We need a taper lock bushing for the people who buy our pulleys and sprockets, mostly conveyor and fan builders. They want to mount a standard 2517 hub on a 1-7/8 in shaft without machining the hub, then get it off again years later and reuse it. Peak torque is 1,310 N m. Some of the drives reverse all day at up to 350 N m. The fitter has ordinary hand tools, no puller, and shouldn't have to push harder than 200 N on a 300 mm wrench. Guards run close, so nothing may stand proud of the hub on the side he tightens from.

The hub is fixed. Its cone is 85.725 mm at the large end, 8 degrees included and 44.45 mm long. On an 82.55 mm circle, open at the large end, it has one plain half hole with a shoulder in it and two half holes threaded 1/2-13 UNC, 95 degrees either side of the plain one. The shaft is 47.625 mm cold-finished stock, which can be up to 0.08 mm under size, with a 1/2 in square key to ANSI B17.1. It all runs indoors, with some damp, and may sit in a dealer's store for a year first without rusting.

Plan on 20,000 a year. I'd like the factory cost at 9 dollars or less, including whatever goes in the box with it. We make power transmission parts. Our biggest press is 300 t and we have no thread mill, so please don't design around machines we'd have to buy.

## Design

**What has to close, and by how much**

The hub fixes the outside and the shaft fixes the inside. My job is to make the metal between them shrink onto the shaft, carry the torque and let go again.

The bore must slide over a full-size shaft, so I allow at least 0.025 mm of play and a 0.04 mm band: 47.65 to 47.69 mm. On a shaft 0.08 mm under size the play reaches 0.145 mm, and the bushing has to take all of that up before it grips.

A whole ring can't do it. Closing 0.145 mm on 47.7 mm is 0.3% strain, about 365 MPa at a modulus of 120 GPa. With a wall of about 17.5 mm at a 41.3 mm outer radius, that needs roughly 120 MPa on the cone. The screws give less than a fifth of that, as shown below. So the ring is split once. Two or three loose segments would also close, but they would have to be kept together in the box and in the hub, and ground as a set.

Closing by 0.145 mm narrows the slit by π × 0.145 = 0.46 mm. A 1.2 mm slit, one pass of a stock saw, still has 0.74 mm open, so the shaft is always the stop.

**Driving it in and jacking it out**

The hub's two half threads decide how the bushing is driven. A set screw runs in each, and the bushing faces it with a smooth blind half hole whose floor takes the thrust. At 49 N m, with the usual torque factor of 0.2, each 1/2 in screw pushes 49 / (0.2 × 0.0127) = 19 kN. That torque is 163 N on a 300 mm wrench.

Two screws give 38 kN. With dry friction of 0.15 on a 4 degree slope, the normal force is 38 / (sin 4° + 0.15 cos 4°) = 173 kN. That is about 17 MPa on the cone and 29 MPa on the bore. Taking up the worst play needs 0.145 / (2 tan 4°) = 1.04 mm of travel, about half a turn of the screws.

The pockets are 13.2 mm across for a 12.7 mm screw. The 0.25 mm a side lets the screw turn freely while it stays in the hub's half thread. That play also has to absorb 0.1 mm of position error and the sideways shift as the ring closes. At the worst limits it is used up, a weak spot that stays open: the position limit must be tightened or the pockets offset to allow for the shift.

Each pocket is 25.4 mm deep at full diameter and ends in a 118 degree cone. Only the bushing's half of that cone exists, so its slope pushes the screw's tip outward into the hub's thread. A 1 in screw with an oval point of 9.525 mm radius then sits 2.4 mm under the face. The next common length, 1-1/4 in, would stand 4 mm proud.

For release, the bushing carries a 1/2-13 half thread opposite the hub's plain half hole. One of the same screws goes in there, bears on the hub's shoulder and draws the bushing out. The cone won't free itself, since tan 4° is 0.07 and dry friction is at least 0.12. The pull needed is about 14 kN at a friction of 0.15 and 18 kN at 0.2, so at the rough end one screw's 19 kN has almost nothing to spare. If rust raises friction from 0.15 to 0.2 after fitting, the pull is 22 kN and the screw falls short. The 200 N limit allows 60 N m, or 24 kN, but the half thread must be checked for that.

I put the slit opposite this groove, 85 degrees from each pocket. Both halves are then pushed alike, and the ring bends most where the groove has already thinned it, to 11 mm. I add no separate relief cut. The bending stress there, and the force that closing takes from the grip, have yet to be worked out for the smallest shaft.

**Torque through the bore and the key**

Bore friction carries 173 kN × 0.15 × 23.8 mm = 620 N m. If friction drops to 0.12 on both faces the wedge drives harder, and the figure is still about 570 N m. So the 350 N m reversing duty should never reach the key, which matters because the keyway's corners are where a crack would start.

At 1,310 N m the key takes the remaining 690 N m, or 29 kN at the shaft's surface. Over 6.25 mm of flank and 44.45 mm of length that is 104 MPa. On the cone, friction holds about 1,070 N m, and the screws, lying half in the hub and half in the bushing, take the last 240.

The keyway is 12.73 mm wide, with 0.32 mm over the key. Its 0.4 mm corner fillets are as large as plain key stock allows. I place it 55 degrees round from the removal groove, in the solid stretch before the next pocket. There it leaves about 10 mm of wall at the small end. Directly under the groove only 5.3 mm would be left.

**Making the ring 20,000 times**

Turning it from 90 mm bar starts with about 2.2 kg of steel for a part that would weigh 1.2 kg, and the half holes must then be drilled half in air. A grey iron casting wastes less, but still needs turning, drilling and tapping on every piece. At this volume and 9 dollars, I press and sinter copper steel at 6.9 g/cm³. One stroke forms the bore, keyway, groove and both pockets.

The pressed area is about 3,850 mm². At 600 MPa that is 2.3 MN, or 235 t, which our 300 t press can give. The ring is pressed large end up, so the cone opens towards the punch and nothing is undercut along the axis. A rib in the die forms the plain groove, the core rod forms the bore and keyway, and lobes on side rods form the pockets. The rims have 0.25 mm chamfers with a 0.15 mm flat at the foot, so the punch doesn't end in a knife edge.

Sintering won't hold the fits, so 0.15 mm a side is left on the bore, keyway and cone. The bore and keyway are broached, which suits them because both run right through. The cone is then ground on a mandrel in that bore, to 0.04 mm on the diameter at planes 4 mm from each face and 0.04 mm run-out.

We have no thread mill, and a tap in an open half hole is pushed aside. I set two rings head to tail, groove to groove, and chase both threads together on a lathe. The thread is timed to the ring's mid-length so that both rings share one helix. It runs from face to face, which gives the tool a clear run-out.

The slit is sawn last. Until then the ring is closed and stays round for the furnace, the grinding and the gauges. Tumbling and a wipe of oil finish it. Plating would add thickness to the fits and could lower the friction that the joint lives on.

The two screws are bought: hardened 1/2-13 × 1 in socket set screws with oval points.

**Fitting**

The fitter degreases the shaft, bore and both cones and puts the bushing in the hub with the half holes paired. Their uneven spacing allows only one position. He starts the oiled screws, slides the hub over the shaft and key, and tightens the screws in turn to 49 N m. He taps the large end through a block and tightens again, and once more after a short run under load, because the oval points bed into the pocket floors.

**Check against the brief**

- Hub, shaft and key: met, except that the pockets' play for the screws is still to be put right. The bushing has the hub's cone and half-hole positions, and the slit stays 0.74 mm open on the smallest shaft.
- 1,310 N m peak: 104 MPa on the key flank by estimate; to be tested. It depends on a dry bore and tight screws. With no friction the key takes 55 kN, and the nearly sharp keyway corners would yield locally. Their stress must be calculated before release; larger fillets would need a chamfered key.
- 350 N m reversing: within the 570 to 620 N m of bore friction by estimate, before the closing force is taken off; to be tested.
- 200 N on the wrench: met for tightening, at 163 N. Releasing a rusted joint can take about 190 N, if the half thread bears it.
- Nothing proud on the tightening side: met, with the hub's cone at the size given. The screws sit 2.4 mm under the face. Tightening draws the ring in by at least 0.18 mm, more than the 0.14 mm that the cone's tolerance can hold it out.
- Removal by hand tools, and reuse: to be tested, above all on rusted joints, where one screw at 49 N m can fall 3 kN short. Once the cone is loose, a screwdriver in the slit helps free the bore.
- A year in store: to be tested. The oil film is the only protection. Damp in service isn't covered, as the fitter degreases the faces; the rusted-joint tests must include it.
- 300 t press and no thread mill: met, at about 235 t and with the thread chased on a lathe.
- 9 dollars: not costed. Pressing, machining, screws and box must be priced first. Pressing to near shape, the lack of bar waste and the catalogue screws serve it.

design.py (build123d, millimetres) builds the pieces and their assembly, and ends with product, the parts list, where each made piece names the folder of its shop programs. Its other words: order: each copy with the way it comes from, and how far; show: about six seconds of the product at work; beside: lies by the product; part_of: the larger machine; limbs: a latch, tab or flap that bends as part of its piece; yearly: how many are made in a year; spec: the ratings, loads, sizes and flows of such a product; tolerances: datums, sizes and fits that matter, by piece.

FILE: design.py
from math import cos, degrees, pi, radians, sqrt, tan

from build123d import *


# Cone: taper bush 2517, standing on its large end
LENGTH = 1.75 * IN
BIG_D = 3.375 * IN
TAPER = 4  # degrees a side
RIM_CHAMFER = 0.25
RIM_LAND = 0.15  # flat at the chamfer's foot for the punch's edge
CONE_BAND = 0.04  # on the diameter at both gauge planes: 8 degrees included within 0.07
CONE_RUNOUT = 0.04  # to the bore
GAUGE_INSET = 4  # from each end face to its gauge plane
SLIT = 1.2
SLIT_ANGLE = 90

# Half holes: taper bush 2517
SCREW_CIRCLE = 3.25 * IN
GROOVE_ANGLE = SLIT_ANGLE + 180
POCKET_ANGLE = 85  # each side of the slit
POCKET_D = 13.2  # lets the screw turn freely, yet keeps it in the hub's half thread
POCKET_BAND = 0.14
POCKET_POSITION = 0.2
POCKET_DEPTH = 1 * IN  # at full diameter
POCKET_POINT = 118  # conical floor that takes the screw's thrust
GROOVE = Rot(Z=GROOVE_ANGLE) * Pos(SCREW_CIRCLE / 2, 0)
POCKETS = [Rot(Z=SLIT_ANGLE + side * POCKET_ANGLE) * Pos(SCREW_CIRCLE / 2, 0) for side in (-1, 1)]

# Bore for a 1-7/8 in shaft, keyway for an ANSI B17.1 1/2 in square key
SHAFT = 1.875 * IN
SHAFT_UNDER = 0.08  # lower limit of cold-finished shafting
BORE_PLAY = 0.025  # the least, so that it slides on a full-size shaft
BORE_BAND = 0.04
BORE = SHAFT + BORE_PLAY + BORE_BAND / 2
KEY = 0.5 * IN
KEYWAY = KEY + 0.03  # the standard allows 12.70 to 12.75
KEYWAY_BAND = 0.04  # on width and depth
KEY_TOP_PLAY = 0.32  # the standard allows 53.24 to 53.49 over the bore
KEY_CORNER = 0.4  # the largest fillet that clears plain key stock
KEY_FLOOR = sqrt(SHAFT**2 - KEY**2) / 2 + KEY / 2 + KEY_TOP_PLAY
KEY_ANGLE = GROOVE_ANGLE + 55

# Thread of the removal groove and the screws: ASME B1.1 1/2-13 UNC
THREAD_D = 0.5 * IN
ROOT_D = THREAD_D + 0.08  # cut to the middle of class 2B
MINOR_D = 10.8
PITCH = IN / 13
THREAD_ANGLE = 60
ROOT_FLAT = PITCH / 8
VEE_DEPTH = 0.6 * PITCH
TURNS = round(LENGTH / PITCH) + 1
THREAD_START = (LENGTH - TURNS * PITCH) / 2 + PITCH / 4  # two bushings head to tail share one helix

# Set screw: ASME B18.3 1/2-13 x 1 in, oval point
SCREW_LENGTH = 1 * IN
POINT_R = 0.375 * IN
SHANK = SCREW_LENGTH - POINT_R + sqrt(POINT_R**2 - THREAD_D**2 / 4)
SCREW_CHAMFER = 1
SOCKET = 0.25 * IN
SOCKET_DEPTH = 8
SCREW_PLACES = [(-16, 54), (-32, 46)]

# Clamping: the hub's cone bends the whole ring, most of all the thin wall under the removal groove
SCREW_THRUST = 19000  # N, at 49 N m
RATED_TORQUE = 1310e3  # N mm, peak; the user divides it by up to 3 for shock or reversal
SEAT_R = POINT_R * cos(radians(POCKET_POINT / 2))  # where the screw's point meets the pocket's floor
SEAT_Z = POCKET_DEPTH + (POCKET_D / 2 - SEAT_R) / tan(radians(POCKET_POINT / 2))
KEY_TOP = Rot(Z=KEY_ANGLE) * Pos(KEY_FLOOR, 0, LENGTH / 2)
KEY_FLANKS = [KEY_TOP * Pos(-KEY / 4, side * KEYWAY / 2) for side in (1, -1)]
SHAFT_PLAY = BORE_PLAY + BORE_BAND + SHAFT_UNDER  # the most that the bore takes up
BEND_R = (BORE + SCREW_CIRCLE - ROOT_D) / 4
GRIP_ANGLE = degrees(pi * SHAFT_PLAY / (BEND_R + BORE / 2))


def cone_r(z):
    return BIG_D / 2 - z * tan(radians(TAPER))


def bore_section(stock=0):
    """The bore with its keyway, less any stock for finishing."""
    with BuildSketch() as bore:
        Circle(BORE / 2 - stock)
        RectangleRounded(KEY_FLOOR - stock, KEYWAY - 2 * stock, KEY_CORNER,
                         rotation=KEY_ANGLE, align=(Align.MIN, Align.CENTER))
    return bore.sketch


def pocket_form():
    """A smooth blind hole with a conical floor."""
    r = POCKET_D / 2
    apex = POCKET_DEPTH + r / tan(radians(POCKET_POINT / 2))
    with BuildPart() as pocket:
        with BuildSketch(Plane.XZ):
            Polygon((0, 0), (r, 0), (r, POCKET_DEPTH), (0, apex), align=None)
        revolve(axis=Axis.Z)
    return pocket.part


def thread_turn():
    """One right-hand turn of the thread's vee."""
    root, inner = ROOT_D / 2, ROOT_D / 2 - VEE_DEPTH
    flat = ROOT_FLAT / 2
    mouth = flat + VEE_DEPTH * tan(radians(THREAD_ANGLE / 2))
    with BuildPart() as turn:
        with BuildLine():
            Helix(PITCH, PITCH, root)
        with BuildSketch(Plane.XZ):
            Polygon((inner, -mouth), (root, -flat), (root, flat), (inner, mouth), align=None)
        sweep(is_frenet=True)
    return turn.part


def cone_form():
    """The solid cone with broken rims."""
    low, high = RIM_CHAMFER, LENGTH - RIM_CHAMFER
    big, small = cone_r(low), cone_r(high)
    rim = RIM_LAND + RIM_CHAMFER
    with BuildPart() as cone:
        with BuildSketch(Plane.XZ):
            Polygon((0, 0), (big - rim, 0), (big - RIM_LAND, low), (big, low),
                    (small, high), (small - RIM_LAND, high), (small - rim, LENGTH), (0, LENGTH), align=None)
        revolve(axis=Axis.Z)
    return cone.part


def make_bushing():
    with BuildPart() as bushing:
        add(cone_form())
        # Keyed bore and removal groove
        with BuildSketch():
            add(bore_section())
            with Locations(GROOVE):
                Circle(MINOR_D / 2)
        extrude(amount=LENGTH, mode=Mode.SUBTRACT)
        # Pockets for the two screws
        with Locations(*POCKETS):
            add(pocket_form(), mode=Mode.SUBTRACT)
        # Half thread that jacks the bushing out of its hub
        with Locations(*[GROOVE * Pos(Z=THREAD_START + n * PITCH) for n in range(TURNS)]):
            add(thread_turn(), mode=Mode.SUBTRACT)
        # Slit
        with BuildSketch():
            Rectangle(BIG_D, SLIT, rotation=SLIT_ANGLE, align=(Align.MIN, Align.CENTER))
        extrude(amount=LENGTH, mode=Mode.SUBTRACT)
    return bushing.part


def make_set_screw():
    r = THREAD_D / 2
    with BuildPart() as screw:
        # Shank and oval point
        with BuildSketch(Plane.XZ):
            with BuildLine():
                Polyline((0, SCREW_LENGTH), (0, 0), (r - SCREW_CHAMFER, 0), (r, SCREW_CHAMFER), (r, SHANK))
                RadiusArc((0, SCREW_LENGTH), (r, SHANK), POINT_R)
            make_face()
        revolve(axis=Axis.Z)
        # Hexagon socket
        with BuildSketch():
            RegularPolygon(SOCKET / 2, 6, major_radius=False)
        extrude(amount=SOCKET_DEPTH, mode=Mode.SUBTRACT)
    return screw.part


if __name__ == "__main__":
    bushing, set_screw = make_bushing(), make_set_screw()
    assembly = Compound(children=[
        Location((0, 0, 0)) * bushing,  # Bushing-1
        *[Location(place) * set_screw for place in SCREW_PLACES],  # Set screw
    ])

product = {
    "name": "Taper lock bushing 2517, 1-7/8 in bore",
    "yearly": 20000,
    "part_of": "pulley or sprocket drive",
    "pieces": {
        # Copper steel MPIF FC-0208 at 6.9 g/cm3, wiped with oil for storage and degreased before fitting
        "Bushing": {"folder": "bushing", "material": "sintered steel", "finish": "sintered steel"},
        "Set screw": {"bought": "ASME B18.3 socket set screw 1/2-13 x 1 in, oval point, hardened",
                      "material": "alloy steel 42CrMo4", "finish": "blackened steel", "grams": 18,
                      "threads": [{"male": True, "d": THREAD_D, "pitch": PITCH,
                                   "from": [0, 0, 0], "to": [0, 0, SHANK]}]},
    },
    # In use each screw runs in the hub's half thread onto a pocket's floor, or in the groove to release
    "beside": ["Set screw-1", "Set screw-2"],
    "limbs": [{"name": "grip", "of": "Bushing-1", "box": [[-BIG_D, -BIG_D, -1], [0, BIG_D, LENGTH + 1]],
               "at": [0, -BEND_R, LENGTH / 2], "axis": [0, 0, -1], "range": [0, GRIP_ANGLE]}],
    # As packed; on the machine the bushing goes into its hub, then the screws, then all onto the shaft
    "order": [{"put": ["Bushing-1"]},
              {"put": ["Set screw-1", "Set screw-2"], "from": [0, 0, 1], "travel": 50}],
    "show": [{"move": {"grip": GRIP_ANGLE}, "seconds": 1.5}, {"move": {"grip": 0}, "seconds": 1.5}] * 2,
    # Bore, cone, keyway and pockets, gauged before the ring is slit
    "tolerances": {"Bushing": {
        "general": "ISO 2768-mK", "datums": [[0, -BEND_R, 0], [-BORE / 2, 0, LENGTH / 2]],
        "features": [{"at": [-BORE / 2, 0, LENGTH / 2], "size": [-BORE_BAND / 2, BORE_BAND / 2]},
                     *[{"at": list(flank.position), "place": KEYWAY_BAND / 4} for flank in KEY_FLANKS],
                     {"at": list(KEY_TOP.position), "place": KEYWAY_BAND / 2},
                     *[{"at": list((place * Pos(-POCKET_D / 2, 0, POCKET_DEPTH / 2)).position),
                        "size": [-POCKET_BAND / 2, POCKET_BAND / 2], "position": POCKET_POSITION}
                       for place in POCKETS],
                     *[{"at": [0, 0, z], "d": 2 * cone_r(z), "size": [-CONE_BAND / 2, CONE_BAND / 2],
                        "position": CONE_RUNOUT} for z in (GAUGE_INSET, LENGTH - GAUGE_INSET)]]}},
    "spec": {"size": [BIG_D, None, LENGTH], "grams": 1050,
             "mates": [["Bushing-1", "taper bush 2517"], ["Bushing-1", "1/2-13"],
                       ["Bushing-1", "inch shaft 47.625 with square key 12.7"]],
             # Screw thrust, and all of the rated torque on the key; in use friction carries nearly half
             "loads": [*[{"on": "Bushing-1", "newtons": SCREW_THRUST, "way": [0, 0, 1],
                          "at": list((place * Pos(-SEAT_R, 0, SEAT_Z)).position)} for place in POCKETS],
                       {"on": "Bushing-1", "newtons": round(2 * RATED_TORQUE / SHAFT),
                        "way": list(KEY_TOP.y_axis.direction), "at": list(KEY_FLANKS[0].position)}]},
}
